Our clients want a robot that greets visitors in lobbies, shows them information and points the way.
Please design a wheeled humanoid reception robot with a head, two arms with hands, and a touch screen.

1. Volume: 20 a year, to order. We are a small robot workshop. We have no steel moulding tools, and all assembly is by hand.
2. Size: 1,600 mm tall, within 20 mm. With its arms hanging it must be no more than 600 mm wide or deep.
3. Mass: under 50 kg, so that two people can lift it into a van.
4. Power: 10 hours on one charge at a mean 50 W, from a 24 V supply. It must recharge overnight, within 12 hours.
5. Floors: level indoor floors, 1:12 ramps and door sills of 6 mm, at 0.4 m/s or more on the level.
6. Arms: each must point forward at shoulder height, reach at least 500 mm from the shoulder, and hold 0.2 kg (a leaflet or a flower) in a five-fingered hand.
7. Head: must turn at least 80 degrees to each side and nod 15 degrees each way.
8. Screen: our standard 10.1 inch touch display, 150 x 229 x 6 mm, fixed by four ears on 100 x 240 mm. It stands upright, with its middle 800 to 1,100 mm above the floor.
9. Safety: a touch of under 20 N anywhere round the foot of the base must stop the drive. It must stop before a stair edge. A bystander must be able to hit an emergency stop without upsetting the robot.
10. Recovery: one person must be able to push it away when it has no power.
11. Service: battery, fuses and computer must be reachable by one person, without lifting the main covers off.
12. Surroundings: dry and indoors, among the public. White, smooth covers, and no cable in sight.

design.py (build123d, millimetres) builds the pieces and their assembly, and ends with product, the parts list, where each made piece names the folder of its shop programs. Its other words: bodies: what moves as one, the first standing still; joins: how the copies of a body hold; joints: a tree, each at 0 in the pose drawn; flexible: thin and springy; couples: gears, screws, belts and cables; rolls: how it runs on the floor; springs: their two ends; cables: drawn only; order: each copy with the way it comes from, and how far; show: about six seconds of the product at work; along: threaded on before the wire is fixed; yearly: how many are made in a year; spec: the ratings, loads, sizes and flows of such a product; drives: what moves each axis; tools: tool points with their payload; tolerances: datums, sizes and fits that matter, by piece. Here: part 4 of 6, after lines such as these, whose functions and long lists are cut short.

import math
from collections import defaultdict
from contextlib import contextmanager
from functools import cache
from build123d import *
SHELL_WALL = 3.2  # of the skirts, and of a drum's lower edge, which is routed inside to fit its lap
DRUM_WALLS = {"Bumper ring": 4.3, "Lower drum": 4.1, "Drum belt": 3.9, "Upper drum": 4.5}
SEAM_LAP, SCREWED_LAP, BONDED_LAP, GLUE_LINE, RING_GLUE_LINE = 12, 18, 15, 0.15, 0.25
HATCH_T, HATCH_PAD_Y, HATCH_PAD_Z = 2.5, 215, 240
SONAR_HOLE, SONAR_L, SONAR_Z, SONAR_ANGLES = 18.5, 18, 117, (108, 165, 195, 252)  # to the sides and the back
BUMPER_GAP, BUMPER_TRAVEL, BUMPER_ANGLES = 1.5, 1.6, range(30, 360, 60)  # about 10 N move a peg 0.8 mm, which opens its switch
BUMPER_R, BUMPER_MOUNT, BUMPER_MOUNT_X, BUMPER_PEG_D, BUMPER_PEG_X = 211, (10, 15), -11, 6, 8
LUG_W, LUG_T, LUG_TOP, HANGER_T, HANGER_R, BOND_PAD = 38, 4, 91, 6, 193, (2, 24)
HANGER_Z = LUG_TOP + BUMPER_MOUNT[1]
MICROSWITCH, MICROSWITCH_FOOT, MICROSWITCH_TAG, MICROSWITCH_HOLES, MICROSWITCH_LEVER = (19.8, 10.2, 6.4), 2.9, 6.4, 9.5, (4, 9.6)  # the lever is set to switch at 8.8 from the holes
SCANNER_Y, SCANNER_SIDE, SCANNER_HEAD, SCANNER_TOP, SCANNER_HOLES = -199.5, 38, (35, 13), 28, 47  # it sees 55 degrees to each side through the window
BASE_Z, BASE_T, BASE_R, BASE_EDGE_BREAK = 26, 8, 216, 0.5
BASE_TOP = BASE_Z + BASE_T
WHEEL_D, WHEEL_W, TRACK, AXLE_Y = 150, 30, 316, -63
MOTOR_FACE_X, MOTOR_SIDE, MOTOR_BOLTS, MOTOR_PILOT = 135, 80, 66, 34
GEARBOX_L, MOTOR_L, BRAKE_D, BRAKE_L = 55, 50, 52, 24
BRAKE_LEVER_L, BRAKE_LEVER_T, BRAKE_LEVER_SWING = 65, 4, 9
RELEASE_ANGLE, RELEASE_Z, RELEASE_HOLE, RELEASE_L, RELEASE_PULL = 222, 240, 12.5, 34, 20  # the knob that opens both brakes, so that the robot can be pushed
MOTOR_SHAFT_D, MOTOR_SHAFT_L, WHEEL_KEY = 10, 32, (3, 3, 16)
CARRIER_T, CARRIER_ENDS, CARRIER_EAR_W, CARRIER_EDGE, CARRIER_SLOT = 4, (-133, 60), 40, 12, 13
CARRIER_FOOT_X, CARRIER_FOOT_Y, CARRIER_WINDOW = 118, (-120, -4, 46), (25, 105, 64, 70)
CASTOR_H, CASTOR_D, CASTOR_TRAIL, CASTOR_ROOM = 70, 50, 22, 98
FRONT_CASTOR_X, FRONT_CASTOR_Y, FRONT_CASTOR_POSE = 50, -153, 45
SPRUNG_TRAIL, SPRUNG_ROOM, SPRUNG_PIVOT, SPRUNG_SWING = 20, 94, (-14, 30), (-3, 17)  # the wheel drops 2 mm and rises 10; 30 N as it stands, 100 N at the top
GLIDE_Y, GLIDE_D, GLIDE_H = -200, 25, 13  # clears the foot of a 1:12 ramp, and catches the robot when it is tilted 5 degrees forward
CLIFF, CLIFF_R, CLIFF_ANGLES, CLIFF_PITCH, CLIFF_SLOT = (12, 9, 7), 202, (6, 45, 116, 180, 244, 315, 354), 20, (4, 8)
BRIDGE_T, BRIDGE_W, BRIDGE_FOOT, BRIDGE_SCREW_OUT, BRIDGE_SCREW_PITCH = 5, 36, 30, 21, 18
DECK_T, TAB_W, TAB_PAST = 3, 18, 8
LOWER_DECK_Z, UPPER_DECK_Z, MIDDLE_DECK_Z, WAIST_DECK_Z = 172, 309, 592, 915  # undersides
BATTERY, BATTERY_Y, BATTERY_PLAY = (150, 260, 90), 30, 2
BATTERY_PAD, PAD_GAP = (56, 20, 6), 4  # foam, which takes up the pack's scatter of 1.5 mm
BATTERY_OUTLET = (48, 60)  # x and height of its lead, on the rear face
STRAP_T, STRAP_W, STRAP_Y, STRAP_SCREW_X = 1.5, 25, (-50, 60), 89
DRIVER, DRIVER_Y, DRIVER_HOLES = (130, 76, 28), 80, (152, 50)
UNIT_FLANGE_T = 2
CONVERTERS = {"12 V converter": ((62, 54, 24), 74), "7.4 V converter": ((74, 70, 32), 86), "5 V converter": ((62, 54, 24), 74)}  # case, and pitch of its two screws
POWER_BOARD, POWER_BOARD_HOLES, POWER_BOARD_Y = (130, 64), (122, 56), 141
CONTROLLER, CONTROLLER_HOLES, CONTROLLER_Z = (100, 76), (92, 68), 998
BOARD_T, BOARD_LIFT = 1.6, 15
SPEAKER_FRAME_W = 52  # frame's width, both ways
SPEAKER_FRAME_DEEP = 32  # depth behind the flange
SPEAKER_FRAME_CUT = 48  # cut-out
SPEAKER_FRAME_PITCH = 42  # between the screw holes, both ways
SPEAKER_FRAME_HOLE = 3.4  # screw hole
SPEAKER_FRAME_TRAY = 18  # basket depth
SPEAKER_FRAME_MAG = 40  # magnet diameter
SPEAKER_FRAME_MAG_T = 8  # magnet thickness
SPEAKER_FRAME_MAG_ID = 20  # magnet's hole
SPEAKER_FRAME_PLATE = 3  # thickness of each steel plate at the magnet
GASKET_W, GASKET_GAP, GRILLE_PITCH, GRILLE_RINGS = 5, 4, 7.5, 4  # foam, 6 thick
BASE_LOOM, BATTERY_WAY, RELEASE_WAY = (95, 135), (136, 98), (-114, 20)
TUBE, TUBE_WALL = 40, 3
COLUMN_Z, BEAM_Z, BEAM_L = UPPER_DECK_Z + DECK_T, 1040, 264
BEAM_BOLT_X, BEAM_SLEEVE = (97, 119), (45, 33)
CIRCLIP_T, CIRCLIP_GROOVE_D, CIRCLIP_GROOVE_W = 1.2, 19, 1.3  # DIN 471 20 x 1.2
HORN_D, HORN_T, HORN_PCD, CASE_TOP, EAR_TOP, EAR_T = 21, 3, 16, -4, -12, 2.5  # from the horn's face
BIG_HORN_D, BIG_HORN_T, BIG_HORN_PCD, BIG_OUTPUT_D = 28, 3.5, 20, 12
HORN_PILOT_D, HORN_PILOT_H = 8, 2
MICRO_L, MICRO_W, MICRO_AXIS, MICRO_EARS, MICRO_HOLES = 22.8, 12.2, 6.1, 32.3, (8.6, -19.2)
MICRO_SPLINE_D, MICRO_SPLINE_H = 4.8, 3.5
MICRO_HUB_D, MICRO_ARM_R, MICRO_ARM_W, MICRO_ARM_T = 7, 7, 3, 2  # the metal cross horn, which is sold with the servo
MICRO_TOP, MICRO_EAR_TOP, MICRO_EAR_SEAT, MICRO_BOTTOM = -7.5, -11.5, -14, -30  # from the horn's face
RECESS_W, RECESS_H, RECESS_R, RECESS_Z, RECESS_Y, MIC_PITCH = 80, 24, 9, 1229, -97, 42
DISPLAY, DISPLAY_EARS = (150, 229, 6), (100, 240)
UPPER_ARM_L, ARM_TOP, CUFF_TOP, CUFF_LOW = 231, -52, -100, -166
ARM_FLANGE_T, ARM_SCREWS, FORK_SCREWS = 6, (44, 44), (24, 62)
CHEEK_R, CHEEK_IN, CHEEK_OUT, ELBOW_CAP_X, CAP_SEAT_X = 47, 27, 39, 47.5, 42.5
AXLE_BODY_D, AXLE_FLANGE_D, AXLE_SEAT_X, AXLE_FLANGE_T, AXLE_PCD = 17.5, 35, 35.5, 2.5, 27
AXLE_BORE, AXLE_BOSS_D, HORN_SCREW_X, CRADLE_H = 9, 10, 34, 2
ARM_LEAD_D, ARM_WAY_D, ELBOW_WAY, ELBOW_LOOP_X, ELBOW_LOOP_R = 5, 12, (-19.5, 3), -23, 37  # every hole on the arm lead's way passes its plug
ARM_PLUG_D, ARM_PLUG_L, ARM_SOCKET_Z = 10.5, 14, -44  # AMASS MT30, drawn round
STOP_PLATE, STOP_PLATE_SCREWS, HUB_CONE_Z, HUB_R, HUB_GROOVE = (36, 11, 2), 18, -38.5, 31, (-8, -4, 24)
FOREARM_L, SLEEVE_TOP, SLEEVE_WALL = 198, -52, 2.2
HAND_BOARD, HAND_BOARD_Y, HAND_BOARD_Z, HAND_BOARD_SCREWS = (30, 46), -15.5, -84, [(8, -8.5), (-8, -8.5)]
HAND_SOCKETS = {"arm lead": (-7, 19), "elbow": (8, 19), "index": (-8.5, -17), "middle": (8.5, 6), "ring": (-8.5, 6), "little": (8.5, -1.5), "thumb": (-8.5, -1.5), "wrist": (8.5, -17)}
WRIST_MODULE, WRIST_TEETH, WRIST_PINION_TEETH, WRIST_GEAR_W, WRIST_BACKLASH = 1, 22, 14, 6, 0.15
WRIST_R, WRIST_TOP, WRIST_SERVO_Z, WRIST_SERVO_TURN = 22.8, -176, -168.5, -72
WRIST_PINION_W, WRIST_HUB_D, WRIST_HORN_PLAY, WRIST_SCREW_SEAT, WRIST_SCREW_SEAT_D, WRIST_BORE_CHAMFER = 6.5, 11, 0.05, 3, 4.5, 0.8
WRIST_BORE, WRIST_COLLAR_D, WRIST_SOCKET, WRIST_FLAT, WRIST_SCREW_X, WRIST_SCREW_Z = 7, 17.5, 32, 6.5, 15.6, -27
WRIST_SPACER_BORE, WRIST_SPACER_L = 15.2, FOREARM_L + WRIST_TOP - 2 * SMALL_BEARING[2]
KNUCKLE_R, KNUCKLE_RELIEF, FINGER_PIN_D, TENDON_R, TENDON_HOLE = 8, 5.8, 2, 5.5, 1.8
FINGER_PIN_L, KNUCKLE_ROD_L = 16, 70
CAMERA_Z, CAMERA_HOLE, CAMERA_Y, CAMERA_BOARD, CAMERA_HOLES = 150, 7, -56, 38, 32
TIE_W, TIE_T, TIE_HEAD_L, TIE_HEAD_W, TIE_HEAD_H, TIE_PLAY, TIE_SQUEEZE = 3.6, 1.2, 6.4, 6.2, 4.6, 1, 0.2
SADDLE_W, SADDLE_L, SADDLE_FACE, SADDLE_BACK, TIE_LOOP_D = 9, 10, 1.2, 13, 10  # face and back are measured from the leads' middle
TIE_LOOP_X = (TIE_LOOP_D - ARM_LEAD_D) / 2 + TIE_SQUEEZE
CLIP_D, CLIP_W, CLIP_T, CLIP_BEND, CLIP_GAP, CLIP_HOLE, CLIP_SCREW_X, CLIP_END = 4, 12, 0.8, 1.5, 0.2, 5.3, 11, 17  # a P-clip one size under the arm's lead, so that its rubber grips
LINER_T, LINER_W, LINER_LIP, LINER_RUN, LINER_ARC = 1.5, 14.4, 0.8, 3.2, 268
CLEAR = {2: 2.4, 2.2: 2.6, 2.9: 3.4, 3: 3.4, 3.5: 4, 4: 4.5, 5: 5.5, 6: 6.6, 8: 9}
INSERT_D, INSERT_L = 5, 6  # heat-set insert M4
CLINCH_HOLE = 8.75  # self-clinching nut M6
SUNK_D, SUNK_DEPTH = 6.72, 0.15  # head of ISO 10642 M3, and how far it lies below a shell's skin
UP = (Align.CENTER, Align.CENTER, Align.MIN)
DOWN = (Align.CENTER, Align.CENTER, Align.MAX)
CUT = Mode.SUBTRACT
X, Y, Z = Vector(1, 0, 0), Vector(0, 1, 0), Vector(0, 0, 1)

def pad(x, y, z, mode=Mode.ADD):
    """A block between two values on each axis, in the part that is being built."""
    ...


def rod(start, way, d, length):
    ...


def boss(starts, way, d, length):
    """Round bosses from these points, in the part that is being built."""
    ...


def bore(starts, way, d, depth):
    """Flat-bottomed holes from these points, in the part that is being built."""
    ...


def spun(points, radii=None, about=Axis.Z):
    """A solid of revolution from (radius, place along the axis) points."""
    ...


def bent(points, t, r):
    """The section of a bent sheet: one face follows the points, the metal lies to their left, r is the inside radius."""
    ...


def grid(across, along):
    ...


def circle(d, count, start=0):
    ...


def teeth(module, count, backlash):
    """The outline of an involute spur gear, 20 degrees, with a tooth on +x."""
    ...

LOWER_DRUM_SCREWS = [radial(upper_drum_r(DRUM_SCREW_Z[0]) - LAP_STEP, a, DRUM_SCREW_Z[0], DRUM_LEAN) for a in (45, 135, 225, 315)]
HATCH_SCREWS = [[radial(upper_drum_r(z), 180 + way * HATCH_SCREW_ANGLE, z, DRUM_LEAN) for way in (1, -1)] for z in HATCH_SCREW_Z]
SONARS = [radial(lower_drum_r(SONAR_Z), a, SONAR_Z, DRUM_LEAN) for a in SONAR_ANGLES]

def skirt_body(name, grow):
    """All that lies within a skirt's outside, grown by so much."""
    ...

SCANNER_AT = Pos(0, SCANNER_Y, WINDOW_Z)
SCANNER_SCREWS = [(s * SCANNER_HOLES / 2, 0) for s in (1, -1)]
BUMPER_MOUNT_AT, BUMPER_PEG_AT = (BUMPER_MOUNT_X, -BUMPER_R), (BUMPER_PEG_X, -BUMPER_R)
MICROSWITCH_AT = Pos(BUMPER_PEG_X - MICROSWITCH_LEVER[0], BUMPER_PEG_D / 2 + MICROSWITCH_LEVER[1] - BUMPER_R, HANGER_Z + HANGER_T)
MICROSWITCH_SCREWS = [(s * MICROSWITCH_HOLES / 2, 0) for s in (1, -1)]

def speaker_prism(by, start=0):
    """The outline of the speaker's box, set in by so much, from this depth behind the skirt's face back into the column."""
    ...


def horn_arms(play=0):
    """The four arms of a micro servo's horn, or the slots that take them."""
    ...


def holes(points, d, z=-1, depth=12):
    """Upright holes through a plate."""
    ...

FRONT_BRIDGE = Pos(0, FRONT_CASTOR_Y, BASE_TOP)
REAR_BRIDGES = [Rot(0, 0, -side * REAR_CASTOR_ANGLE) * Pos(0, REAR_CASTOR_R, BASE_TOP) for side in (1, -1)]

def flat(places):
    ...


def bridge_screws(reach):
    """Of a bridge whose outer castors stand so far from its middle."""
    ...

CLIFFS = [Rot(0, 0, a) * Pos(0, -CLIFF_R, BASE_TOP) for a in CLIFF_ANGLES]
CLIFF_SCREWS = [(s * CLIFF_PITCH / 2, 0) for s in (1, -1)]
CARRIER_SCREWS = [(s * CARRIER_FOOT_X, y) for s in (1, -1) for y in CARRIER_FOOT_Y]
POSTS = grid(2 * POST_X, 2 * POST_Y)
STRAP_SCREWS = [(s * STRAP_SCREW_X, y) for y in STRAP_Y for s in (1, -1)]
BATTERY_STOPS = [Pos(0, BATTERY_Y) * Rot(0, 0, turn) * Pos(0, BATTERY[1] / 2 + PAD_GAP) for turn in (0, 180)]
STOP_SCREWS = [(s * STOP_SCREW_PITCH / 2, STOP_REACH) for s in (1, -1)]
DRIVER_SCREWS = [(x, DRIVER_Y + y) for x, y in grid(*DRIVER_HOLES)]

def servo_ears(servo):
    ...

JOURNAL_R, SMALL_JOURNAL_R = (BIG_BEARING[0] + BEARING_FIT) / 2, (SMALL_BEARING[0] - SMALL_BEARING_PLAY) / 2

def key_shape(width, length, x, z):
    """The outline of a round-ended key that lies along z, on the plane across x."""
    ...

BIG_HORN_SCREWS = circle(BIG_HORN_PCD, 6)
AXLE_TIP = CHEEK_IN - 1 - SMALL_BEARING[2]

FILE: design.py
AXLE_OUTSIDE = [(SMALL_JOURNAL_R - 0.4, AXLE_TIP), (SMALL_JOURNAL_R, AXLE_TIP + 0.4), (SMALL_JOURNAL_R, CHEEK_IN - 1), (AXLE_BODY_D / 2, CHEEK_IN - 1),
                (AXLE_BODY_D / 2, AXLE_SEAT_X), (AXLE_FLANGE_D / 2, AXLE_SEAT_X), (AXLE_FLANGE_D / 2, AXLE_SEAT_X + AXLE_FLANGE_T), (AXLE_BOSS_D / 2, AXLE_SEAT_X + AXLE_FLANGE_T),
                (AXLE_BOSS_D / 2, CAP_SEAT_X - 0.4), (AXLE_BOSS_D / 2 - 0.4, CAP_SEAT_X)]
AXLE_SCREWS, AXLE_BORE_END = circle(AXLE_PCD, 3, 60), AXLE_SEAT_X - 0.5


def make_idler_axle():
    """Carries a fork's second cheek in the hub's bearing."""
    with BuildPart() as axle:
        add(spun([(2, AXLE_BORE_END), (AXLE_BORE / 2, AXLE_BORE_END), (AXLE_BORE / 2, AXLE_TIP), *AXLE_OUTSIDE, (2, CAP_SEAT_X)]))
        holes(AXLE_SCREWS, CLEAR[2.9], AXLE_SEAT_X, AXLE_FLANGE_T)
    return axle.part


WRIST_END, WRIST_GEAR_Z, WRIST_FLAT_L = -FOREARM_L - WRIST_SOCKET, WRIST_TOP + 1, 17
WRIST_OUTSIDE = [(SMALL_JOURNAL_R - 0.4, WRIST_END), (SMALL_JOURNAL_R, WRIST_END + 0.4), (SMALL_JOURNAL_R, WRIST_TOP), (WRIST_COLLAR_D / 2, WRIST_TOP),
                 (WRIST_COLLAR_D / 2, WRIST_GEAR_Z)]


def make_wrist_spacer():
    """Stands between the inner rings, so that the palm is pushed home without loading the balls."""
    with BuildPart() as spacer:
        Cylinder(WRIST_COLLAR_D / 2, WRIST_SPACER_L, align=UP)
        bore([(0, 0, 0)], Z, WRIST_SPACER_BORE, WRIST_SPACER_L)
    return spacer.part


def make_wrist_shaft():
    with BuildPart() as shaft:
        add(spun([(0, WRIST_END), *WRIST_OUTSIDE, (0, WRIST_GEAR_Z)]))
        extrude(Pos(0, 0, WRIST_GEAR_Z) * teeth(WRIST_MODULE, WRIST_TEETH, WRIST_BACKLASH), WRIST_GEAR_W, dir=Z)
        r, c, top = WRIST_BORE / 2, WRIST_BORE_CHAMFER, WRIST_GEAR_Z + WRIST_GEAR_W
        add(spun([(0, WRIST_END), (r + c, WRIST_END), (r, WRIST_END + c), (r, top - c), (r + c, top), (0, top)]), mode=CUT)
        pad((WRIST_FLAT, 10), (-10, 10), (WRIST_END, WRIST_END + WRIST_FLAT_L), CUT)
        bore([(0, 0, WRIST_SCREW_Z - FOREARM_L)], X, 3, 10)
    return shaft.part


def make_elbow_stop():
    width, height, t = STOP_PLATE
    with BuildPart() as plate:
        with BuildSketch():
            RectangleRounded(width, height - 1, 1.5)
            with Locations((0, height / 2)):
                RectangleRounded(10, 8, 2, mode=CUT)
        extrude(amount=t)
        holes([(s * STOP_PLATE_SCREWS / 2, 0) for s in (1, -1)], CLEAR[2.2])
    return plate.part


BEAM_SLEEVE_L = TUBE - 2 * TUBE_WALL - 0.4  # slides into any stock tube; the bolt draws the walls onto it


BEAM_SLEEVE_X = BEAM_L / 2 - BEAM_SLEEVE[0] / 2


def make_beam_sleeve():
    """Keeps the bolts of a shoulder plate from crushing the beam. Pushed in until it is flush with the beam's end, its holes lie under the beam's."""
    with BuildPart() as sleeve:
        Box(*BEAM_SLEEVE, BEAM_SLEEVE_L, align=UP)
        holes([(x - BEAM_SLEEVE_X, 0) for x in BEAM_BOLT_X], CLEAR[8], 0, BEAM_SLEEVE_L)
    return sleeve.part


def make_knuckle_rod():
    with BuildPart() as pin:
        Cylinder(FINGER_PIN_D / 2, KNUCKLE_ROD_L)
    return pin.part


def circuit_board(size, screws, d=3.2):
    with BuildPart() as board:
        with BuildSketch():
            RectangleRounded(*size, 3)
        extrude(amount=BOARD_T)
        holes(screws, d)
    return board.part


def make_power_board():
    return circuit_board(POWER_BOARD, grid(*POWER_BOARD_HOLES))


def make_controller_board():
    return circuit_board(CONTROLLER, grid(*CONTROLLER_HOLES))


def make_hand_board():
    x, y = HAND_SOCKETS["arm lead"]
    with BuildPart() as board:
        add(circuit_board(HAND_BOARD, HAND_BOARD_SCREWS, 2.7))
        holes([(x + k * 4.8, y) for k in (-1, 0, 1)], 1.6)  # the lead's three cores are soldered in here
    return board.part


# ======== Bought parts, drawn simply

# Head diameter and height by standard and size
HEADS = {"ISO4762": {3: (5.5, 3), 4: (7, 4), 5: (8.5, 5), 6: (10, 6)}, "ISO7380": {3: (5.7, 1.65), 4: (7.6, 2.2), 5: (9.5, 2.75), 6: (10.5, 3.3)},
         "ISO10642": {3: (SUNK_D, 1.86)}, "ISO7045": {2: (4, 1.6)}, "TAPPING": {2.2: (4.2, 1.8), 2.9: (5.5, 2.4), 3.5: (6.6, 2.9)}}
STANDARDS = {"Cap screw": "ISO4762", "Button screw": "ISO7380", "Countersunk screw": "ISO10642", "Pan screw": "ISO7045", "Tapping screw": "TAPPING"}


def make_screw(name):
    kind, _, size = name.rpartition(" ")
    d, length = (float(v) for v in size.lstrip("M").split("x"))
    standard = STANDARDS[kind]
    head, high = HEADS[standard][d]
    r, top = d / 2, 0 if standard == "ISO10642" else high
    tip = [(0, -length), (0.3 * r, -length), (r, 0.8 * d - length)] if standard == "TAPPING" else [(0, -length), (0.8 * r, -length), (r, 0.2 * r - length)]
    crown = {"ISO4762": [(r, 0), (head / 2, 0), (head / 2, 0.9 * high), (0.45 * head, high)], "ISO10642": [(r, -high), (head / 2, 0)]}.get(
        standard, [(r, 0), (head / 2, 0), (head / 2, 0.3 * high), (0.42 * head, 0.7 * high), (0.25 * head, high)])
    with BuildPart() as screw:
        add(spun([*tip, *crown, (0, top)]))
        with BuildSketch(Plane.XY.offset(top)):
            if standard in ("TAPPING", "ISO7045"):
                Rectangle(0.45 * head, 0.12 * head)
                Rectangle(0.12 * head, 0.45 * head)
            else:
                RegularPolygon(0.22 * head, 6)
        extrude(amount=-0.55 * high, mode=CUT)
    return screw.part


def make_ring(bore_d, outside, height):
    """Washers, bearing rings and springs; z runs from 0 to the height."""
    with BuildPart() as ring:
        with BuildSketch():
            Circle(outside / 2)
            Circle(bore_d / 2, mode=CUT)
        extrude(amount=height)
    return ring.part


def make_bearing_ring(size, outer):
    parting = size[0] + 0.32 * (size[1] - size[0])
    return make_ring(parting + 0.4, size[1], size[2]) if outer else make_ring(size[0], parting, size[2])


def make_hexagon(d, flats, height, stud=0):
    """Nuts and stand-offs; one with a stud is tapped from the top only."""
    with BuildPart() as part:
        with BuildSketch():
            RegularPolygon(flats / 2, 6, major_radius=False)
        extrude(amount=height)
        bore([(0, 0, height)], -Z, d, 8 if stud else height)
        if stud:
            Cylinder(d / 2, stud, align=DOWN)
    return part.part


def make_insert():
    with BuildPart() as insert:
        Cylinder(INSERT_D / 2, INSERT_L, align=DOWN)
        Cylinder(2, INSERT_L, align=DOWN, mode=CUT)
    return insert.part


def make_clinch_nut():
    with BuildPart() as nut:
        add(spun([(3, -0.9), (CLINCH_HOLE / 2, -0.9), (CLINCH_HOLE / 2, 0), (5.5, 0), (5.5, 4), (3, 4)]))
    return nut.part


def make_dowel(d, length):
    with BuildPart() as pin:
        Cylinder(d / 2, length, align=UP)
        chamfer(pin.edges().filter_by(GeomType.CIRCLE), d / 10)
    return pin.part


def make_finger_pin():
    """A slotted spring pin, ISO 8752, as it sits in its hole."""
    with BuildPart() as pin:
        Cylinder(FINGER_PIN_D / 2, FINGER_PIN_L, align=UP)
        chamfer(pin.edges().filter_by(GeomType.CIRCLE), 0.2)
        bore([(0, 0, 0)], Z, FINGER_PIN_D - 0.8, FINGER_PIN_L)
        pad((-0.12, 0.12), (-FINGER_PIN_D, 0), (0, FINGER_PIN_L), CUT)
    return pin.part


def make_key(size):
    with BuildPart() as key:
        extrude(key_shape(size[0], size[2], 0, 0), size[1], dir=X)
    return key.part


def make_circlip():
    with BuildPart() as clip:
        with BuildSketch():
            with Locations((0.6, 0)):
                Circle(11.6)
            with Locations((-11.5, 3), (-11.5, -3)):
                Circle(2.4)
                Circle(1, mode=CUT)
            Circle(CIRCLIP_GROOVE_D / 2, mode=CUT)
            with Locations((-12, 0)):
                Rectangle(8, 1.4, mode=CUT)
        extrude(amount=CIRCLIP_T)
    return clip.part


def make_grommet(hole, t, lip):
    r = hole / 2
    with BuildPart() as grommet:
        add(spun([(r - 2, -2), (r + lip, -2), (r + lip, 0), (r, 0), (r, t), (r + lip, t), (r + lip, t + 2), (r - 2, t + 2)]))
    return grommet.part


def make_cable_tie():
    """Drawn tight about the y axis, with its tail cut flush."""
    r = TIE_LOOP_D / 2
    with BuildPart() as tie:
        with Locations((-r - TIE_T / 2, 0, -r - TIE_HEAD_H / 2)):
            Box(TIE_HEAD_L, TIE_HEAD_W, TIE_HEAD_H)
            fillet(tie.edges().filter_by(Axis.Z), TIE_HEAD_L / 5)
            fillet(tie.faces().sort_by(Axis.Z)[0].edges(), TIE_T / 3)
            Box(TIE_T * 2, TIE_W + 0.6, TIE_HEAD_H, mode=CUT)  # the slot for the tail
            Box(TIE_T, TIE_W, TIE_HEAD_H)
        with BuildSketch(Plane.XZ):  # the strap leaves the head sideways and comes back down into it
            Circle(r + TIE_T)
            Rectangle(r + TIE_T, r + TIE_T, align=Align.MAX)
            Circle(r, mode=CUT)
            Rectangle(r, r, align=Align.MAX, mode=CUT)
        extrude(amount=TIE_W / 2, both=True)
    return tie.part

CLIP_AXIS_Z = CLIP_D / 2 + LINER_T + CLIP_T


def make_p_clip_band():
    """The lower leg lies on z = 0, and the lead runs along y."""
    r, bend, upper = CLIP_AXIS_Z - CLIP_T / 2, CLIP_BEND + CLIP_T / 2, 1.5 * CLIP_T + CLIP_GAP  # to the middle of the band
    fall = math.degrees(math.asin((CLIP_AXIS_Z - upper - bend) / (r + bend)))
    bend_x = (r + bend) * math.cos(math.radians(fall))
    with BuildPart() as band:
        with BuildLine(Plane.XZ) as path:
            Line((CLIP_END, CLIP_T / 2), (0, CLIP_T / 2))
            CenterArc((0, CLIP_AXIS_Z), r, -90, -270 - fall)
            CenterArc((bend_x, upper + bend), bend, 180 - fall, 90 + fall)
            Line((bend_x, upper), (CLIP_END, upper))
        with BuildSketch(Plane((CLIP_END, 0, CLIP_T / 2), x_dir=Y, z_dir=-X)):
            Rectangle(CLIP_W, CLIP_T)
        sweep(path=path.line)
        with Locations((CLIP_SCREW_X, 0)):
            Cylinder(CLIP_HOLE / 2, 10, mode=CUT)
        fillet(band.edges().filter_by(Axis.Z).group_by(Axis.X)[-1], 0.4 * CLIP_W)
    return band.part


def make_p_clip_liner():
    with BuildPart() as liner:
        with BuildSketch(Plane.YZ) as channel:  # it grips the band's edges
            with Locations((0, -LINER_LIP)):
                Rectangle(LINER_W, LINER_LIP + CLIP_T + LINER_T, align=(Align.CENTER, Align.MIN))
                Rectangle(CLIP_W - 4, LINER_LIP, align=(Align.CENTER, Align.MIN), mode=CUT)
            with Locations((0, CLIP_T / 2)):
                Rectangle(CLIP_W + 0.1, CLIP_T + 0.1, mode=CUT)
        extrude(amount=LINER_RUN)
        revolve(channel.sketch, Axis((0, 0, CLIP_AXIS_Z), Y), LINER_ARC)
        split(bisect_by=Plane.XY)  # the screw presses the lips flat on the plate
    return liner.part


def make_castor_head():
    with BuildPart() as head:
        add(spun([(0, -8.4), (8.5, -8.4), (8.5, -6.4), (6, -6.4), (6, -4), (18, -4), (18, 0), (4, 0), (4, 14), (3, 15), (0, 15)], {6: 2}))
    return head.part


def make_castor_fork():
    axle = CASTOR_D / 2 - CASTOR_H
    with BuildPart() as fork:
        boss([(0, 0, -6.2)], Z, 36, 2)
        pad((-12.6, 12.6), (-13, 13), (-6.2, -4.2))
        for s in (1, -1):
            with BuildSketch(Plane.XZ.offset(s * 12)):
                Polygon((12.6, -4.2), (-12.6, -4.2), (-12.6, -6.2), (CASTOR_TRAIL - 6, axle - 4), (CASTOR_TRAIL + 7, axle + 2), align=None)
                with Locations((CASTOR_TRAIL, axle)):
                    Circle(7.8)
            extrude(amount=1, both=True)
        boss([(CASTOR_TRAIL, -15, axle)], Y, 6, 30)
        holes([(0, 0)], 12.2, -7, 4)
    return fork.part


SPRUNG_HINGE, SPRUNG_AXLE = (SPRUNG_PIVOT[0], SPRUNG_PIVOT[1] - CASTOR_H), (SPRUNG_TRAIL, CASTOR_D / 2 - CASTOR_H)


def make_sprung_castor_fork():
    x, z = SPRUNG_HINGE
    with BuildPart() as fork:
        boss([(0, 0, -6.2)], Z, 36, 2)
        for s in (1, -1):
            with BuildSketch(Plane.XZ.offset(s * 14.2)):
                Polygon((9, -4.2), (-9, -4.2), (x - 6, z + 2), (x + 6, z - 2), align=None)
                with Locations(SPRUNG_HINGE):
                    Circle(6.5)
            extrude(amount=1, both=True)
        boss([(x, -17, z)], Y, 5, 34)
        holes([(0, 0)], 12.2, -7, 4)
    return fork.part


def make_sprung_castor_arm():
    """It swings on the fork's pin, round which the coils of its torsion spring lie."""
    x, z = SPRUNG_HINGE
    with BuildPart() as arm:
        for s in (1, -1):
            with BuildSketch(Plane.XZ.offset(s * 12)):
                SlotCenterPoint((Vector(SPRUNG_HINGE) + Vector(SPRUNG_AXLE)) / 2, SPRUNG_AXLE, 13)
            extrude(amount=1, both=True)
        boss([(x, -11, z)], Y, 16, 22)
        boss([(SPRUNG_AXLE[0], -15, SPRUNG_AXLE[1])], Y, 6, 30)
        bore([(x, -15, z)], Y, 5.1, 30)
    return arm.part


def make_glide():
    with BuildPart() as glide:
        add(spun([(0, -GLIDE_H), (GLIDE_D / 2, -GLIDE_H), (GLIDE_D / 2, 0), (3, 0), (3, 9.5), (2.5, 10), (0, 10)], {1: 7}))
    return glide.part


def make_castor_wheel():
    r = CASTOR_D / 2
    with BuildPart() as wheel:
        add(spun([(3.1, -10.8), (7, -10.8), (7, -5), (r - 7, -5), (r - 7, -9), (r, -9), (r, 9), (r - 7, 9), (r - 7, 5), (7, 5), (7, 10.8), (3.1, 10.8)], {5: 4, 6: 4}))
    return wheel.part


BRAKE_Z = -GEARBOX_L - MOTOR_L - BRAKE_L / 2


def make_wheel_motor():
    """The gearbox's face lies on z = 0."""
    with BuildPart() as motor:
        with BuildSketch():
            RectangleRounded(MOTOR_SIDE, MOTOR_SIDE, 6)
        extrude(amount=-GEARBOX_L)
        boss([(0, 0, -GEARBOX_L)], -Z, MOTOR_SIDE - 4, MOTOR_L)
        boss([(0, 0, -GEARBOX_L - MOTOR_L)], -Z, BRAKE_D, BRAKE_L)
        boss([(0, 0, 0)], Z, MOTOR_PILOT, 3)
        bore([(0, 0, 3)], -Z, 12.2, 25)
        bore([(x, y, 0) for x, y in grid(MOTOR_BOLTS, MOTOR_BOLTS)], -Z, 5, 12)
        for s in (1, -1):
            bore([(0, s * BRAKE_D / 2, BRAKE_Z)], -Y * s, 3.1, 5)
    return motor.part


def make_brake_lever():
    """The brake's hand release: a stirrup that pivots about y."""
    r, t = BRAKE_D / 2 + 1, BRAKE_LEVER_T
    with BuildPart() as lever:
        with BuildSketch():
            Circle(r + t)
            Rectangle(BRAKE_LEVER_L + 6, 10, align=(Align.MIN, Align.CENTER))
            Circle(r, mode=CUT)
            with Locations((-t, 0)):
                Rectangle(BRAKE_D, 2 * BRAKE_D, align=(Align.MAX, Align.CENTER), mode=CUT)
            with Locations((BRAKE_LEVER_L, 0)):
                Circle(1, mode=CUT)
        extrude(amount=t / 2, both=True)
        for s in (1, -1):
            boss([(0, s * (r + 1), 0)], -Y * s, 3, 6.9)
    return lever.part


def make_release_housing():
    """Its flange lies on z = 0."""
    with BuildPart() as housing:
        add(spun([(1, -RELEASE_L), (4.5, -RELEASE_L), (4.5, -14), (6, -14), (6, 0), (8, 0), (8, 3), (3.05, 3), (3.05, 2 - RELEASE_L), (1, 2 - RELEASE_L)]))
    return housing.part


def make_release_knob():
    with BuildPart() as knob:
        add(spun([(0, 4 - RELEASE_L), (3, 4 - RELEASE_L), (3, 3), (5, 3), (5, 8), (13, 10), (13, 15), (0, 15)], {5: 1.5, 6: 2.5}))
    return knob.part


WHEEL_SEAT = (TRACK - WHEEL_W) / 2 - MOTOR_FACE_X
WHEEL_KEY_Z = (WHEEL_SEAT + MOTOR_SHAFT_L) / 2


def make_wheel_motor_shaft():
    with BuildPart() as shaft:
        add(spun([(0, -21.9), (6, -21.9), (6, WHEEL_SEAT), (MOTOR_SHAFT_D / 2, WHEEL_SEAT), (MOTOR_SHAFT_D / 2, MOTOR_SHAFT_L - 0.5), (MOTOR_SHAFT_D / 2 - 0.5, MOTOR_SHAFT_L),
                  (2, MOTOR_SHAFT_L), (2, MOTOR_SHAFT_L - 12), (0, MOTOR_SHAFT_L - 12)]))
        extrude(key_shape(WHEEL_KEY[0], WHEEL_KEY[2], MOTOR_SHAFT_D / 2 - 1.8, WHEEL_KEY_Z), 4, dir=X, mode=CUT)
    return shaft.part


def make_drive_wheel():
    r, hub = WHEEL_D / 2, MOTOR_SHAFT_L - WHEEL_SEAT + 0.3
    with BuildPart() as wheel:
        add(spun([(MOTOR_SHAFT_D / 2 + 0.01, 0), (14, 0), (14, 12), (r - 18, 12), (r - 18, 0), (r, 0), (r, WHEEL_W), (r - 18, WHEEL_W), (r - 18, 18), (14, 18), (14, hub),
                  (MOTOR_SHAFT_D / 2 + 0.01, hub)], {5: 13, 6: 13}))
        pad((0, MOTOR_SHAFT_D / 2 + 1.4), (-WHEEL_KEY[0] / 2, WHEEL_KEY[0] / 2), (0, hub), CUT)
        holes(circle(72, 5), 24, 10)
    return wheel.part


def make_servo_case(servo, hole, output=8):
    """The horn's face is z = 0; the case's long end points to -x."""
    length, width, height, axis, along, _ = servo
    with BuildPart() as case:
        with BuildSketch(Plane.XY.offset(CASE_TOP)):
            with Locations((axis - length / 2, 0)):
                RectangleRounded(length, width, 1.5)
        extrude(amount=-height)
        pad((axis - length / 2 - along / 2 - 0.75 * hole, axis - length / 2 + along / 2 + 0.75 * hole), (2 - width / 2, width / 2 - 2), (EAR_TOP - EAR_T, EAR_TOP))
        holes(servo_ears(servo), hole, EAR_TOP - EAR_T, EAR_T)
        bore([(0, 0, CASE_TOP)], -Z, output + 0.1, 8)
    return case.part


def make_servo_horn():
    with BuildPart() as horn:
        Cylinder(HORN_D / 2, HORN_T, align=DOWN)
        Cylinder(4, 7.9 - CASE_TOP, align=DOWN)
        holes(circle(HORN_PCD, 4, 45), 3, -HORN_T, HORN_T)
    return horn.part


def make_large_servo_horn():
    with BuildPart() as horn:
        Cylinder(BIG_HORN_D / 2, BIG_HORN_T, align=DOWN)
        Cylinder(BIG_OUTPUT_D / 2, 7.9 - CASE_TOP, align=DOWN)
        r = HORN_PILOT_D / 2 - 0.015
        add(spun([(0, 0), (r, 0), (r, HORN_PILOT_H - 0.4), (r - 0.4, HORN_PILOT_H), (0, HORN_PILOT_H)]))
        holes(BIG_HORN_SCREWS, 4, -BIG_HORN_T, BIG_HORN_T)
    return horn.part


def make_micro_servo_case():
    middle = MICRO_AXIS - MICRO_L / 2
    with BuildPart() as case:
        pad((MICRO_AXIS - MICRO_L, MICRO_AXIS), (-MICRO_W / 2, MICRO_W / 2), (MICRO_BOTTOM, MICRO_TOP))
        pad((middle - MICRO_EARS / 2, middle + MICRO_EARS / 2), (-MICRO_W / 2, MICRO_W / 2), (MICRO_EAR_SEAT, MICRO_EAR_TOP))
        boss([(0, 0, MICRO_TOP)], Z, MICRO_W - 0.6, -MICRO_TOP - MICRO_SPLINE_H)
        holes([(x, 0) for x in MICRO_HOLES], 2.4, MICRO_EAR_SEAT, 3)
        bore([(0, 0, -MICRO_SPLINE_H)], -Z, MICRO_SPLINE_D + 0.1, 5)
    return case.part


def make_micro_servo_output():
    """The spline with its horn on it."""
    with BuildPart() as output:
        Cylinder(MICRO_SPLINE_D / 2, MICRO_SPLINE_H + 4.9, align=DOWN)
        Cylinder(MICRO_HUB_D / 2, MICRO_SPLINE_H - 0.3, align=DOWN)
        add([arms & rod((0, 0, 0), -Z, 2 * MICRO_ARM_R, MICRO_ARM_T) for arms in horn_arms()])
        bore([(0, 0, 0)], -Z, 2, 6)
    return output.part


def make_boxed_unit(size, screws):
    """A cased unit that stands on z = 0, on a flange with holes for M3."""
    reach = [max(size[k] / 2, max(abs(p[k]) for p in screws) + 6) for k in (0, 1)]
    with BuildPart() as unit:
        with BuildSketch():
            RectangleRounded(size[0], size[1], 3)
        extrude(amount=size[2])
        pad((-reach[0], reach[0]), (-reach[1], reach[1]), (0, UNIT_FLANGE_T))
        holes(screws, CLEAR[3])
    return unit.part


def make_converter(name):
    size, pitch = CONVERTERS[name]
    return make_boxed_unit(size, [(s * pitch / 2, 0) for s in (1, -1)])


def make_battery():
    with BuildPart() as pack:
        Box(*BATTERY, align=UP)
        fillet(pack.edges().filter_by(Axis.Y), 5)
        x, z = BATTERY_OUTLET
        pad((x - 22, x), (BATTERY[1] / 2, BATTERY[1] / 2 + 14), (z - 8, z + 8))
    return pack.part


def make_battery_pad():
    """Stuck on by the face z = 0, and drawn as the pack squeezes it."""
    with BuildPart() as foam:
        Box(*BATTERY_PAD[:2], PAD_GAP, align=UP)
    return foam.part


def make_cliff_sensor():
    """It looks down through z = 0, and toward -y."""
    with BuildPart() as sensor:
        with BuildSketch():
            SlotCenterToCenter(CLIFF_PITCH, 6.4)
        extrude(amount=UNIT_FLANGE_T)
        Box(*CLIFF, align=UP)
        holes(CLIFF_SCREWS, CLEAR[3])
    return sensor.part


def make_bumper_mount():
    """Tapped below, with a stud above."""
    d, high = BUMPER_MOUNT
    with BuildPart() as mount:
        add(spun([(0, 5), (2, 5), (2, 0), (d / 2, 0), (d / 2, high), (2, high), (2, high + 10), (0, high + 10)]))
    return mount.part


def make_bumper_switch():
    """It lies on z = 0 about its two holes, with its lever toward -y, as far pressed as the peg at rest holds it."""
    (length, height, t), (x, reach), foot = MICROSWITCH, MICROSWITCH_LEVER, MICROSWITCH_FOOT
    with BuildPart() as switch:
        pad((-length / 2, length / 2), (foot - height, foot), (0, t))
        extrude(Pos(0, 0, t / 2) * bent([(-8, foot - height + 0.5), (-7, foot - height - 1.2), (x - 3.5, -reach), (x + 4, -reach)], 0.3, 0.3), 1.8, both=True)
        for at in (-8, 0, 8):
            pad((at - 0.25, at + 0.25), (foot, foot + MICROSWITCH_TAG), (t / 4, 3 * t / 4))
        holes(MICROSWITCH_SCREWS, 2.35)
    return switch.part


def make_sonar():
    """Snaps into its hole; its flange lies on z = 0."""
    r, wall = SONAR_HOLE / 2 - 0.15, DRUM_WALLS["Lower drum"]
    with BuildPart() as sonar:
        add(spun([(0, -SONAR_L), (r, -SONAR_L), (r, -wall - 4), (r + 0.6, -wall - 0.4), (r, -wall - 0.4), (r, 0), (11, 0), (10, 1.8), (7.5, 1.8), (7.5, 1.4), (0, 1.4)]))
    return sonar.part


def make_speaker_frame_frame():
    a, b = SPEAKER_FRAME_CUT / 2 - 1.5, min(SPEAKER_FRAME_MAG / 2 + 3, SPEAKER_FRAME_CUT / 2 - 2)
    with BuildPart() as frame:
        with BuildSketch(Plane.XZ):  # 0.8 mm sheet, pressed to a bowl
            with BuildLine():
                Polyline((0, -SPEAKER_FRAME_TRAY), (b, -SPEAKER_FRAME_TRAY), (a + 0.9, 0), (a + 0.9, 0.8), (a, 0.8), (b - 0.9, -SPEAKER_FRAME_TRAY + 0.8), (0, -SPEAKER_FRAME_TRAY + 0.8), close=True)
            make_face()
        revolve(axis=Axis.Z)
        with PolarLocations((a + b) / 2, 4):
            with Locations((0, 0, -SPEAKER_FRAME_TRAY * 0.48)):
                Box(12, SPEAKER_FRAME_CUT * 0.42, SPEAKER_FRAME_TRAY * 0.5, mode=Mode.SUBTRACT)  # windows behind the cone
        with BuildSketch():
            with BuildSketch(mode=Mode.PRIVATE) as rounds:
                Circle(SPEAKER_FRAME_W / 2)
                with GridLocations(SPEAKER_FRAME_PITCH, SPEAKER_FRAME_PITCH, 2, 2):
                    Circle(SPEAKER_FRAME_HOLE)
            make_hull(rounds.sketch.edges())
            Circle(a, mode=Mode.SUBTRACT)
            with GridLocations(SPEAKER_FRAME_PITCH, SPEAKER_FRAME_PITCH, 2, 2):
                Circle(SPEAKER_FRAME_HOLE / 2, mode=Mode.SUBTRACT)
        extrude(amount=0.8)
        with Locations((0, 0, -SPEAKER_FRAME_TRAY), (0, 0, -SPEAKER_FRAME_TRAY - SPEAKER_FRAME_PLATE - SPEAKER_FRAME_MAG_T)):
            Cylinder(SPEAKER_FRAME_MAG / 2 - 1, SPEAKER_FRAME_PLATE, align=(Align.CENTER, Align.CENTER, Align.MAX))
        with Locations((0, 0, -SPEAKER_FRAME_TRAY)):
            Cylinder(SPEAKER_FRAME_MAG_ID / 2 - 2, SPEAKER_FRAME_DEEP - SPEAKER_FRAME_TRAY, align=(Align.CENTER, Align.CENTER, Align.MAX))  # the pole
    return frame.part


def make_speaker_frame_magnet():
    with BuildPart() as magnet:
        with Locations((0, 0, -SPEAKER_FRAME_TRAY - SPEAKER_FRAME_PLATE)):
            Cylinder(SPEAKER_FRAME_MAG / 2, SPEAKER_FRAME_MAG_T, align=(Align.CENTER, Align.CENTER, Align.MAX))
            Cylinder(SPEAKER_FRAME_MAG_ID / 2, SPEAKER_FRAME_MAG_T, align=(Align.CENTER, Align.CENTER, Align.MAX), mode=Mode.SUBTRACT)
        chamfer(magnet.edges().filter_by(GeomType.CIRCLE), 0.5)
    return magnet.part


def make_speaker_frame_cone():
    a, c, low, roll = SPEAKER_FRAME_CUT / 2 - 1.5, SPEAKER_FRAME_MAG_ID / 2 - 1.4, -SPEAKER_FRAME_TRAY + 2.5, 0.08 * SPEAKER_FRAME_W
    with BuildPart() as cone:
        with BuildSketch(Plane.XZ):  # edge, half-round roll, cone and dust cap: one curve drawn twice, 0.4 mm apart
            with BuildLine():
                for z in (0.8, 1.2):
                    Line((a + 1.5, z), (a - 0.5, z))
                    ThreePointArc((a - 0.5, z), (a - 0.5 - roll / 2, z + 0.35 * roll), (a - 0.5 - roll, z))
                    Line((a - 0.5 - roll, z), (c, low + z))
                    ThreePointArc((c, low + z), (c / 2, low + z + 0.26 * c), (0, low + z + 0.35 * c))
                Line((a + 1.5, 0.8), (a + 1.5, 1.2))
                Line((0, low + 0.35 * c + 0.8), (0, low + 0.35 * c + 1.2))
            make_face()
        revolve(axis=Axis.Z)
        with BuildSketch(Plane.XY.offset(0.8)):  # the card ring that holds the edge down
            Circle(SPEAKER_FRAME_W / 2 - 0.5)
            Circle(a + 0.5, mode=Mode.SUBTRACT)
            with GridLocations(SPEAKER_FRAME_PITCH, SPEAKER_FRAME_PITCH, 2, 2):
                Circle(SPEAKER_FRAME_HOLE, mode=Mode.SUBTRACT)
        extrude(amount=1.2)
    return cone.part


def make_speaker_frame_terminals():
    inner = SPEAKER_FRAME_MAG / 2 - 0.9
    long = min(SPEAKER_FRAME_CUT / 2 - 0.8, SPEAKER_FRAME_MAG / 2 + 8) - inner  # so that the tags pass the cut-out
    with BuildPart() as terminals:
        with Locations((0, -inner, -SPEAKER_FRAME_TRAY)):
            Box(10, 2.8, 1, align=(Align.CENTER, Align.MAX, Align.MAX))  # fibre board under the bowl's floor
        with Locations((-3, -inner, -SPEAKER_FRAME_TRAY - 1), (3, -inner, -SPEAKER_FRAME_TRAY - 1)):
            Box(2.4, long, 0.5, align=(Align.CENTER, Align.MAX, Align.MAX))
    return terminals.part


def make_speaker_gasket():
    """Stuck on the rim of the box, and drawn as the skirt squeezes it, by a third."""
    with BuildPart() as foam:
        add(speaker_prism(0) - speaker_prism(GASKET_W))
        add(skirt_body("Upper skirt", -SHELL_WALL), mode=Mode.INTERSECT)
        add(skirt_body("Upper skirt", -SHELL_WALL - GASKET_GAP), mode=CUT)
    return foam.part


def make_display():
    """Its glass is y = 0."""
    width, height, t = DISPLAY
    with BuildPart() as display:
        pad((-width / 2, width / 2), (0, t), (-height / 2, height / 2))
        pad((-45, 45), (t, t + 10), (-50, 20))
        for x, z in grid(*DISPLAY_EARS):
            pad((x - 5, x + 5), (t - 1, t), (z * 0.9, z + math.copysign(4, z)))
        bore([(x, 0, z) for x, z in grid(*DISPLAY_EARS)], Y, CLEAR[2.9], t)
    return display.part


def make_bezel_part(d, width, height):
    """A small module bonded behind the bezel, with a round nose toward -y."""
    with BuildPart() as module:
        pad((-width / 2, width / 2), (0, 3), (-height / 2, height / 2))
        boss([(0, 0, 0)], -Y, d, 1.6)
    return module.part


def make_head_camera():
    with BuildPart() as camera:
        pad((-CAMERA_BOARD / 2, CAMERA_BOARD / 2), (0, BOARD_T), (-CAMERA_BOARD / 2, CAMERA_BOARD / 2))
        boss([(0, 0, 0)], -Y, 14, 17)
        boss([(0, 0, 0)], -Y, CAMERA_HOLE - 0.6, 28)
        bore([(x, 0, z) for x, z in grid(CAMERA_HOLES, CAMERA_HOLES)], Y, CLEAR[2.2], BOARD_T)
    return camera.part


def make_microphone_board():
    with BuildPart() as board:
        pad((-28, 28), (0, BOARD_T), (-6, 6))
        boss([(s * MIC_PITCH / 2, 0, 0) for s in (1, -1)], -Y, 9.7, 4.8)
        bore([(x, 0, 0) for x in (-8, 8)], Y, CLEAR[2.2], BOARD_T)
    return board.part


def make_range_sensor():
    """A laser scanner, hung head down; it sweeps the plane z = 0."""
    d, high = SCANNER_HEAD
    with BuildPart() as scanner:
        with BuildSketch(Plane.XY.offset(SCANNER_TOP)):
            RectangleRounded(SCANNER_SIDE, SCANNER_SIDE, 5)
        extrude(amount=high / 2 - SCANNER_TOP)
        with BuildSketch(Plane.XY.offset(SCANNER_TOP)):
            SlotCenterToCenter(SCANNER_HOLES, 7)
        extrude(amount=-UNIT_FLANGE_T)
        Cylinder(d / 2, high)
        holes(SCANNER_SCREWS, CLEAR[2.2], SCANNER_TOP - UNIT_FLANGE_T)
    return scanner.part


def make_arm_socket():
    """Its mouth is z = 0; it snaps into the upper arm's eye from below."""
    r, top = ARM_PLUG_D / 2, ARM_TOP - ARM_SOCKET_Z
    low = top - ARM_FLANGE_T
    with BuildPart() as socket:
        add(spun([(0, low - 5), (r + 0.5, low - 5), (r + 0.5, low), (r, low), (r, top + 0.1), (r + 0.45, top + 0.1), (r, top + 3), (r, 0), (r - 1, 0), (r - 1, -6), (0, -6)]))
    return socket.part


def make_arm_plug():
    r = ARM_PLUG_D / 2
    with BuildPart() as plug:
        add(spun([(0, -6), (r - 1, -6), (r - 1, 0), (r, 0), (r, ARM_PLUG_L - 3), (ARM_LEAD_D / 2 + 1, ARM_PLUG_L), (0, ARM_PLUG_L)]))
    return plug.part


def make_main_switch():
    with BuildPart() as switch:
        add(spun([(0, -17), (11.35, -17), (11.35, -HATCH_T - 4), (12, -HATCH_T - 0.05), (11.35, -HATCH_T - 0.05), (11.35, 0), (13, 0), (13, 2.2), (9.6, 2.2), (8, 5), (0, 5)]))
        for s in (1, -1):
            pad((-3.15, 3.15), (s * 3.1, s * 3.9), (-25, -17))
    return switch.part


def make_charging_socket():
    with BuildPart() as socket:
        add(spun([(0, -14), (6, -14), (6, 0), (6.9, 0), (6.9, 2), (3.15, 2), (3.15, -8), (1.25, -8), (1.25, 1), (0, 1)]))
        for y in (0, 4, -4):
            pad((-1.1, 1.1), (y - 0.2, y + 0.2), (-18.5, -14))
    return socket.part


def make_reset_button():
    with BuildPart() as button:
        add(spun([(0, -14), (6, -14), (6, 0), (7, 0), (7, 1.5), (4.5, 1.5), (4.5, 3.5), (0, 3.5)]))
        for y in (2.5, -2.5):
            pad((-1.1, 1.1), (y - 0.2, y + 0.2), (-18.5, -14))
    return button.part


def make_stop_button_body():
    with BuildPart() as body:
        add(spun([(0, -13), (11, -13), (11, 0), (14.75, 0), (14.75, 11), (9.2, 11), (9.2, 5), (0, 5)], {4: 1.2}))
    return body.part


def make_stop_button_head():
    with BuildPart() as head:
        add(spun([(0, 10), (9, 10), (9, 20), (20, 20), (20, 39), (0, 39)], {3: 1.5, 4: 9.5}))
    return head.part


def make_stop_button_contacts():
    with BuildPart() as contacts:
        pad((-14.75, 14.75), (-14.75, 14.75), (-19, -13))
        pad((-10, 10), (-19, 19), (-47, -19))
    return contacts.part


# ======== Assembly: each call of put() places a copy, gives it its body and adds a step to the order
# Screws that go into metal are set with medium thread lock; those through ABS, which it would craze, have a nylon patch
# For service, the base plate comes off from below with the castors, and lays the wheels and their motors open

PLACES, BODIES, JOINS, STEPS = defaultdict(list), defaultdict(list, base=[]), [], [[]]
JOINTS, COUPLES, DRIVES, SPRINGS, TOOLS, WHEELS, CABLES = ([] for _ in range(7))
SIDES = {1: "left", -1: "right"}


def xyz(v):
    return [round(c, 4) + 0 for c in Vector(v)]


def way(place, x=0, y=0, z=0):
    """A direction or move in a place's own axes."""
    return (place * Pos(x, y, z)).position - place.position


def facing(at, z_dir, x_dir=None):
    return Location(Plane(Vector(at), x_dir=x_dir, z_dir=z_dir))


def on(frame, points, z=0):
    return [frame * Pos(x, y, z) for x, y in points]


def under(frame, points, z=0):
    return [place * Rot(180, 0, 0) for place in on(frame, points, z)]


def copy_of(name, place, body):
    PLACES[name].append(place)
    BODIES[body].append(f"{name}-{len(PLACES[name])}")
    return BODIES[body][-1]


def step(copies, *moves):
    """The moves lead from the copies' place outward."""
    STEPS[-1].append({"put": list(copies)})
    if len(moves) == 1:
        STEPS[-1][-1].update({"from": xyz(moves[0].normalized()), "travel": round(moves[0].length, 1)})
    elif moves:
        STEPS[-1][-1]["path"] = [xyz(move) for move in moves]


def put(name, place, *moves, body="base", to=None, by="press"):
    copy = copy_of(name, place, body)
    step([copy], *moves)
    if to:
        JOINS.append([copy, to, by])
    return copy


def screw(name, places, body="base", to=None, by="press", travel=None):
    """Screws, nuts and the like go in along their own axes; those that come the same way make one step."""
    travel = travel or float(name.rpartition("x")[2]) + 3
    groups = defaultdict(list)
    for place in places:
        copy = copy_of(name, place, body)
        groups[tuple(xyz(way(place, z=travel)))].append(copy)
        if to:
            JOINS.append([copy, to, by])
    for move, copies in groups.items():
        step(copies, Vector(move))
    return [copy for copies in groups.values() for copy in copies]


@contextmanager
def aside(name, *moves):
    """What is put within is built on the bench, and then comes in as one."""
    STEPS.append([])
    yield
    steps = STEPS.pop()
    STEPS[-1].append({"group": name, "steps": steps})
    step(["@" + name], *moves)


def hinge(name, parent, place, axis, span=None, pose=0, **more):
    """A hinge whose body has the same name."""
    JOINTS.append({"name": name, "type": "hinge", "on": parent, "moves": name, "at": xyz(place.position), "axis": xyz(axis), **more})
    if span:
        JOINTS[-1]["range"] = [end - pose for end in span]


def drive(joint, unit, rated, peak, speed, brake=False):
    DRIVES.append({"joint": joint, "by": list(unit), "rated": rated, "peak": peak, "speed": speed, "brake": brake})


def unit(move, *parts, then=()):
    """The fixed and the moving part of a bought unit, each as (name, place, body)."""
    copies = [copy_of(*part) for part in parts]
    step(copies, move, *then)
    return copies


def bearing(name, place, move, seat, seat_body, shaft_body, by="press"):
    """Fits a ball bearing into its seat and gives its inner ring."""
    outer, inner = unit(move, (f"{name} outer ring", place, seat_body), (f"{name} inner ring", place, shaft_body))
    JOINS.append([outer, seat, by])
    return inner


def across_column(heights, t=DECK_T, bolt="Cap screw M6x55"):
    """Bolts with lock nuts through the column and a plate of this thickness on each side."""
    heads = [facing((TUBE / 2 + t, 0, z), X) for z in heights]
    screw(bolt, heads)
    screw("Lock nut M6", [head * Pos(0, 0, -TUBE - 2 * t) * Rot(180, 0, 0) for head in heads], travel=14)


def grommets(deck, frame, points):
    screw("Grommet", on(frame, points), to=deck, by="snap", travel=10)


def tie_down(saddle, piece, body="base"):
    """The tie is threaded through its saddle beforehand, and drawn tight with the joint in the middle of its range and the leads untwisted."""
    put("Cable tie", saddle * Pos(TIE_LOOP_X, 0) * Rot(-90, 0, 0), body=body, to=piece, by="tie")
    STEPS[-1][-1]["in_place"] = "tied"


def board_on_standoffs(name, frame, pitch):
    screw("Board stand-off", on(frame, grid(*pitch)), travel=10)
    put(name, frame * Pos(0, 0, BOARD_LIFT), way(frame, z=30))
    screw("Button screw M3x6", on(frame, grid(*pitch), BOARD_LIFT + BOARD_T))


# ---- Chassis

LOWER_DECK, UPPER_DECK, MIDDLE_DECK, WAIST_DECK = (Pos(0, 0, z) for z in (LOWER_DECK_Z, UPPER_DECK_Z, MIDDLE_DECK_Z, WAIST_DECK_Z))
BUMPER_STATIONS = [Rot(0, 0, angle) for angle in BUMPER_ANGLES]


def fit_castors():
    for name, bridge, reach in (("Front", FRONT_BRIDGE, FRONT_CASTOR_X), *(("Rear", place, 0) for place in REAR_BRIDGES)):
        put(f"{name} castor bridge", bridge, Z * 30)
        screw("Button screw M5x12", on(bridge, bridge_screws(reach), BRIDGE_T))
    for side, rear in zip(SIDES, flat(REAR_BRIDGES)):
        for name, stem, swivel, trail in (("front", (side * FRONT_CASTOR_X, FRONT_CASTOR_Y), FRONT_CASTOR_POSE, SPRUNG_TRAIL), ("rear", rear, 0, CASTOR_TRAIL)):
            fork, head = f"{name} {SIDES[side]} castor", Pos(*stem, CASTOR_H) * Rot(0, 0, 90 + swivel)
            wheel, arm = head * Pos(trail, 0, CASTOR_D / 2 - CASTOR_H) * Rot(90, 0, 0), fork + " arm" if name == "front" else fork
            hinge(fork, "base", head, Z)
            if name == "front":
                unit(-Z * 70, ("Sprung castor head", head, "base"), ("Sprung castor fork", head, fork), ("Sprung castor arm", head, arm), ("Sprung castor wheel", wheel, fork + " wheel"))
                hinge(arm, fork, head * Pos(SPRUNG_HINGE[0], 0, SPRUNG_HINGE[1]), way(head, y=-1), SPRUNG_SWING, holds_by="load")
            else:
                unit(-Z * 70, ("Castor head", head, "base"), ("Castor fork", head, fork), ("Castor wheel", wheel, fork + " wheel"))
            screw("Lock nut M8", [head * Pos(0, 0, BRIDGE_T)], travel=15)
            hinge(fork + " wheel", arm, wheel, way(wheel, z=1))


def wheel_motor(side):
    return Pos(0, AXLE_Y, WHEEL_D / 2) * Rot(0, 0, 0 if side > 0 else 180) * facing((MOTOR_FACE_X, 0, 0), X, Z)


def brake_lever(side):
    return wheel_motor(side) * Pos(0, 0, BRAKE_Z)

def fit_wheel_drive(side):
    wheel, brake, motor, out = f"{SIDES[side]} wheel", f"{SIDES[side]} brake lever", wheel_motor(side), X * side
    hub_end = MOTOR_SHAFT_L + 0.3
    gearmotor = unit(-out * 5, ("Wheel gearmotor", motor, "base"), ("Wheel gearmotor shaft", motor, wheel), ("Brake lever", brake_lever(side), brake), then=[-Z * 120])
    screw("Button screw M5x12", on(motor, grid(MOTOR_BOLTS, MOTOR_BOLTS), CARRIER_T))
    put("Wheel key", motor * Pos(MOTOR_SHAFT_D / 2 - 1.8, 0, WHEEL_KEY_Z), Z * 10, body=wheel)
    tyre = put("Drive wheel", motor * Pos(0, 0, WHEEL_SEAT), out * 40, body=wheel)
    put("Wheel washer", motor * Pos(0, 0, hub_end), out * 10, body=wheel)
    screw("Cap screw M4x10", [motor * Pos(0, 0, hub_end + 1)], wheel)
    hinge(wheel, "base", motor, X)
    hinge(brake, "base", brake_lever(side), way(motor, y=1), (0, BRAKE_LEVER_SWING))
    COUPLES.append({"follows": brake, "drive": "brake release", "ratio": BRAKE_LEVER_SWING / RELEASE_PULL, "cable": True})
    drive(wheel, gearmotor[:2], 7.6, 15, 360, brake=True)
    WHEELS.append([wheel, tyre])


def fit_chassis():
    put("Base plate", Pos(0, 0, BASE_Z))
    fit_castors()
    screw("Glide", [Pos(0, GLIDE_Y, BASE_Z)], travel=-12)
    screw("Cliff sensor", CLIFFS, travel=20)
    screw("Button screw M3x6", [place for cliff in CLIFFS for place in on(cliff, CLIFF_SCREWS, UNIT_FLANGE_T)])
    with aside("wheel drives", Z * 90):
        deck = put("Lower deck", LOWER_DECK)
        for side in SIDES:
            with aside(f"{SIDES[side]} carrier", -Z * 30):
                carrier = put(f"{SIDES[side].title()} motor carrier", Pos())
                screw("Clinch nut", [Pos(side * CARRIER_FOOT_X, y, BASE_TOP + CARRIER_T) for y in CARRIER_FOOT_Y], to=carrier, travel=8)
        for place in on(LOWER_DECK, POSTS, DECK_T):
            put("Deck post", place, Z * 20)
            screw("Button screw M6x20", under(place, [(0, 0)], -DECK_T - CARRIER_T))
        put("Wheel driver", LOWER_DECK * Pos(0, DRIVER_Y) * Rot(180, 0, 0), -Z * 40)
        screw("Button screw M3x5", under(LOWER_DECK, DRIVER_SCREWS, -UNIT_FLANGE_T))
        grommets(deck, LOWER_DECK, [BASE_LOOM, RELEASE_WAY])
        for side in SIDES:
            fit_wheel_drive(side)
    screw("Button screw M6x20", under(Pos(), CARRIER_SCREWS, BASE_Z))


def sunk(places, length=8):
    screw(f"Countersunk screw M3x{length}", [place * Pos(0, 0, -SUNK_DEPTH) for place in places])


def bond_inside(shell, name, places, depth):
    for place in places:
        put(name, place * Pos(0, 0, -depth), way(place, z=-15), to=shell, by="glue")


def drum_with_bosses(name, bosses=(), blocks=()):
    drum, depth = put(name, Pos()), DRUM_WALLS[name] + GLUE_LINE
    bond_inside(drum, "Hatch boss", bosses, depth)
    bond_inside(drum, "Screw block", blocks, depth)
    return drum


def fit_bumper(drum):
    for station in BUMPER_STATIONS:
        hanger = put("Bumper hanger", station, way(station, y=20), to=drum, by="glue")
        screw("Insert M4", under(station, [BUMPER_MOUNT_AT], HANGER_Z), to=hanger, travel=10)
        screw("Bumper mount", on(station, [BUMPER_MOUNT_AT], LUG_TOP), travel=-15)
    with aside("bumper", -Z * 40):
        bumper = put("Bumper ring", Pos())
        put("Window duct", Pos(), Y * 40, to=bumper, by="glue")
        for station in BUMPER_STATIONS:
            put("Bumper lug", station, way(station, y=20), to=bumper, by="glue")
        put("Range sensor", SCANNER_AT, Z * 45)
        screw("Tapping screw 2.2x9.5", on(SCANNER_AT, SCANNER_SCREWS, SCANNER_TOP))
    for station in BUMPER_STATIONS:
        screw("Button screw M4x8", under(station, [BUMPER_MOUNT_AT], LUG_TOP - LUG_T))
        put("Bumper switch", station * MICROSWITCH_AT, way(station, y=25))
        screw("Tapping screw 2.2x13", on(station * MICROSWITCH_AT, MICROSWITCH_SCREWS, MICROSWITCH[2]))


def fit_lower_drum_and_battery():
    with aside("lower drum", Z * 300):
        drum = drum_with_bosses("Lower drum", blocks=LOWER_DRUM_SCREWS)
        fit_bumper(drum)
    sunk(LOWER_DRUM_SCREWS, 12)
    screw("Ultrasonic sensor", SONARS, to=drum, by="snap", travel=25)
    top = LOWER_DECK * Pos(0, 0, DECK_T)
    for k, y in enumerate(STRAP_Y, 1):
        with aside(f"battery strap {k}", Z * 150):
            strap = put("Battery strap", top * Pos(0, y))
            put("Battery pad", top * Pos(0, y, BATTERY[2] + PAD_GAP) * Rot(180, 0, 0), -Z * 20, to=strap, by="glue")
    screw("Button screw M3x5", on(top, STRAP_SCREWS, STRAP_T))
    put("Battery", top * Pos(0, BATTERY_Y), Y * 340)
    for k, stop in enumerate(BATTERY_STOPS, 1):
        with aside(f"battery stop {k}", way(stop, y=10), Z * 150):
            angle = put("Battery stop", top * stop)
            put("Battery pad", top * stop * facing((0, 0, BATTERY_PAD[1] / 2 + 4), -Y, X), way(stop, y=-20), to=angle, by="glue")
        screw("Button screw M3x5", on(top * stop, STOP_SCREWS, STRAP_T))
    with aside("drum belt", Z * 180):
        drum_with_bosses("Drum belt", HATCH_SCREWS[0])


POWER_BOARD_AT = UPPER_DECK * Pos(0, POWER_BOARD_Y, DECK_T)
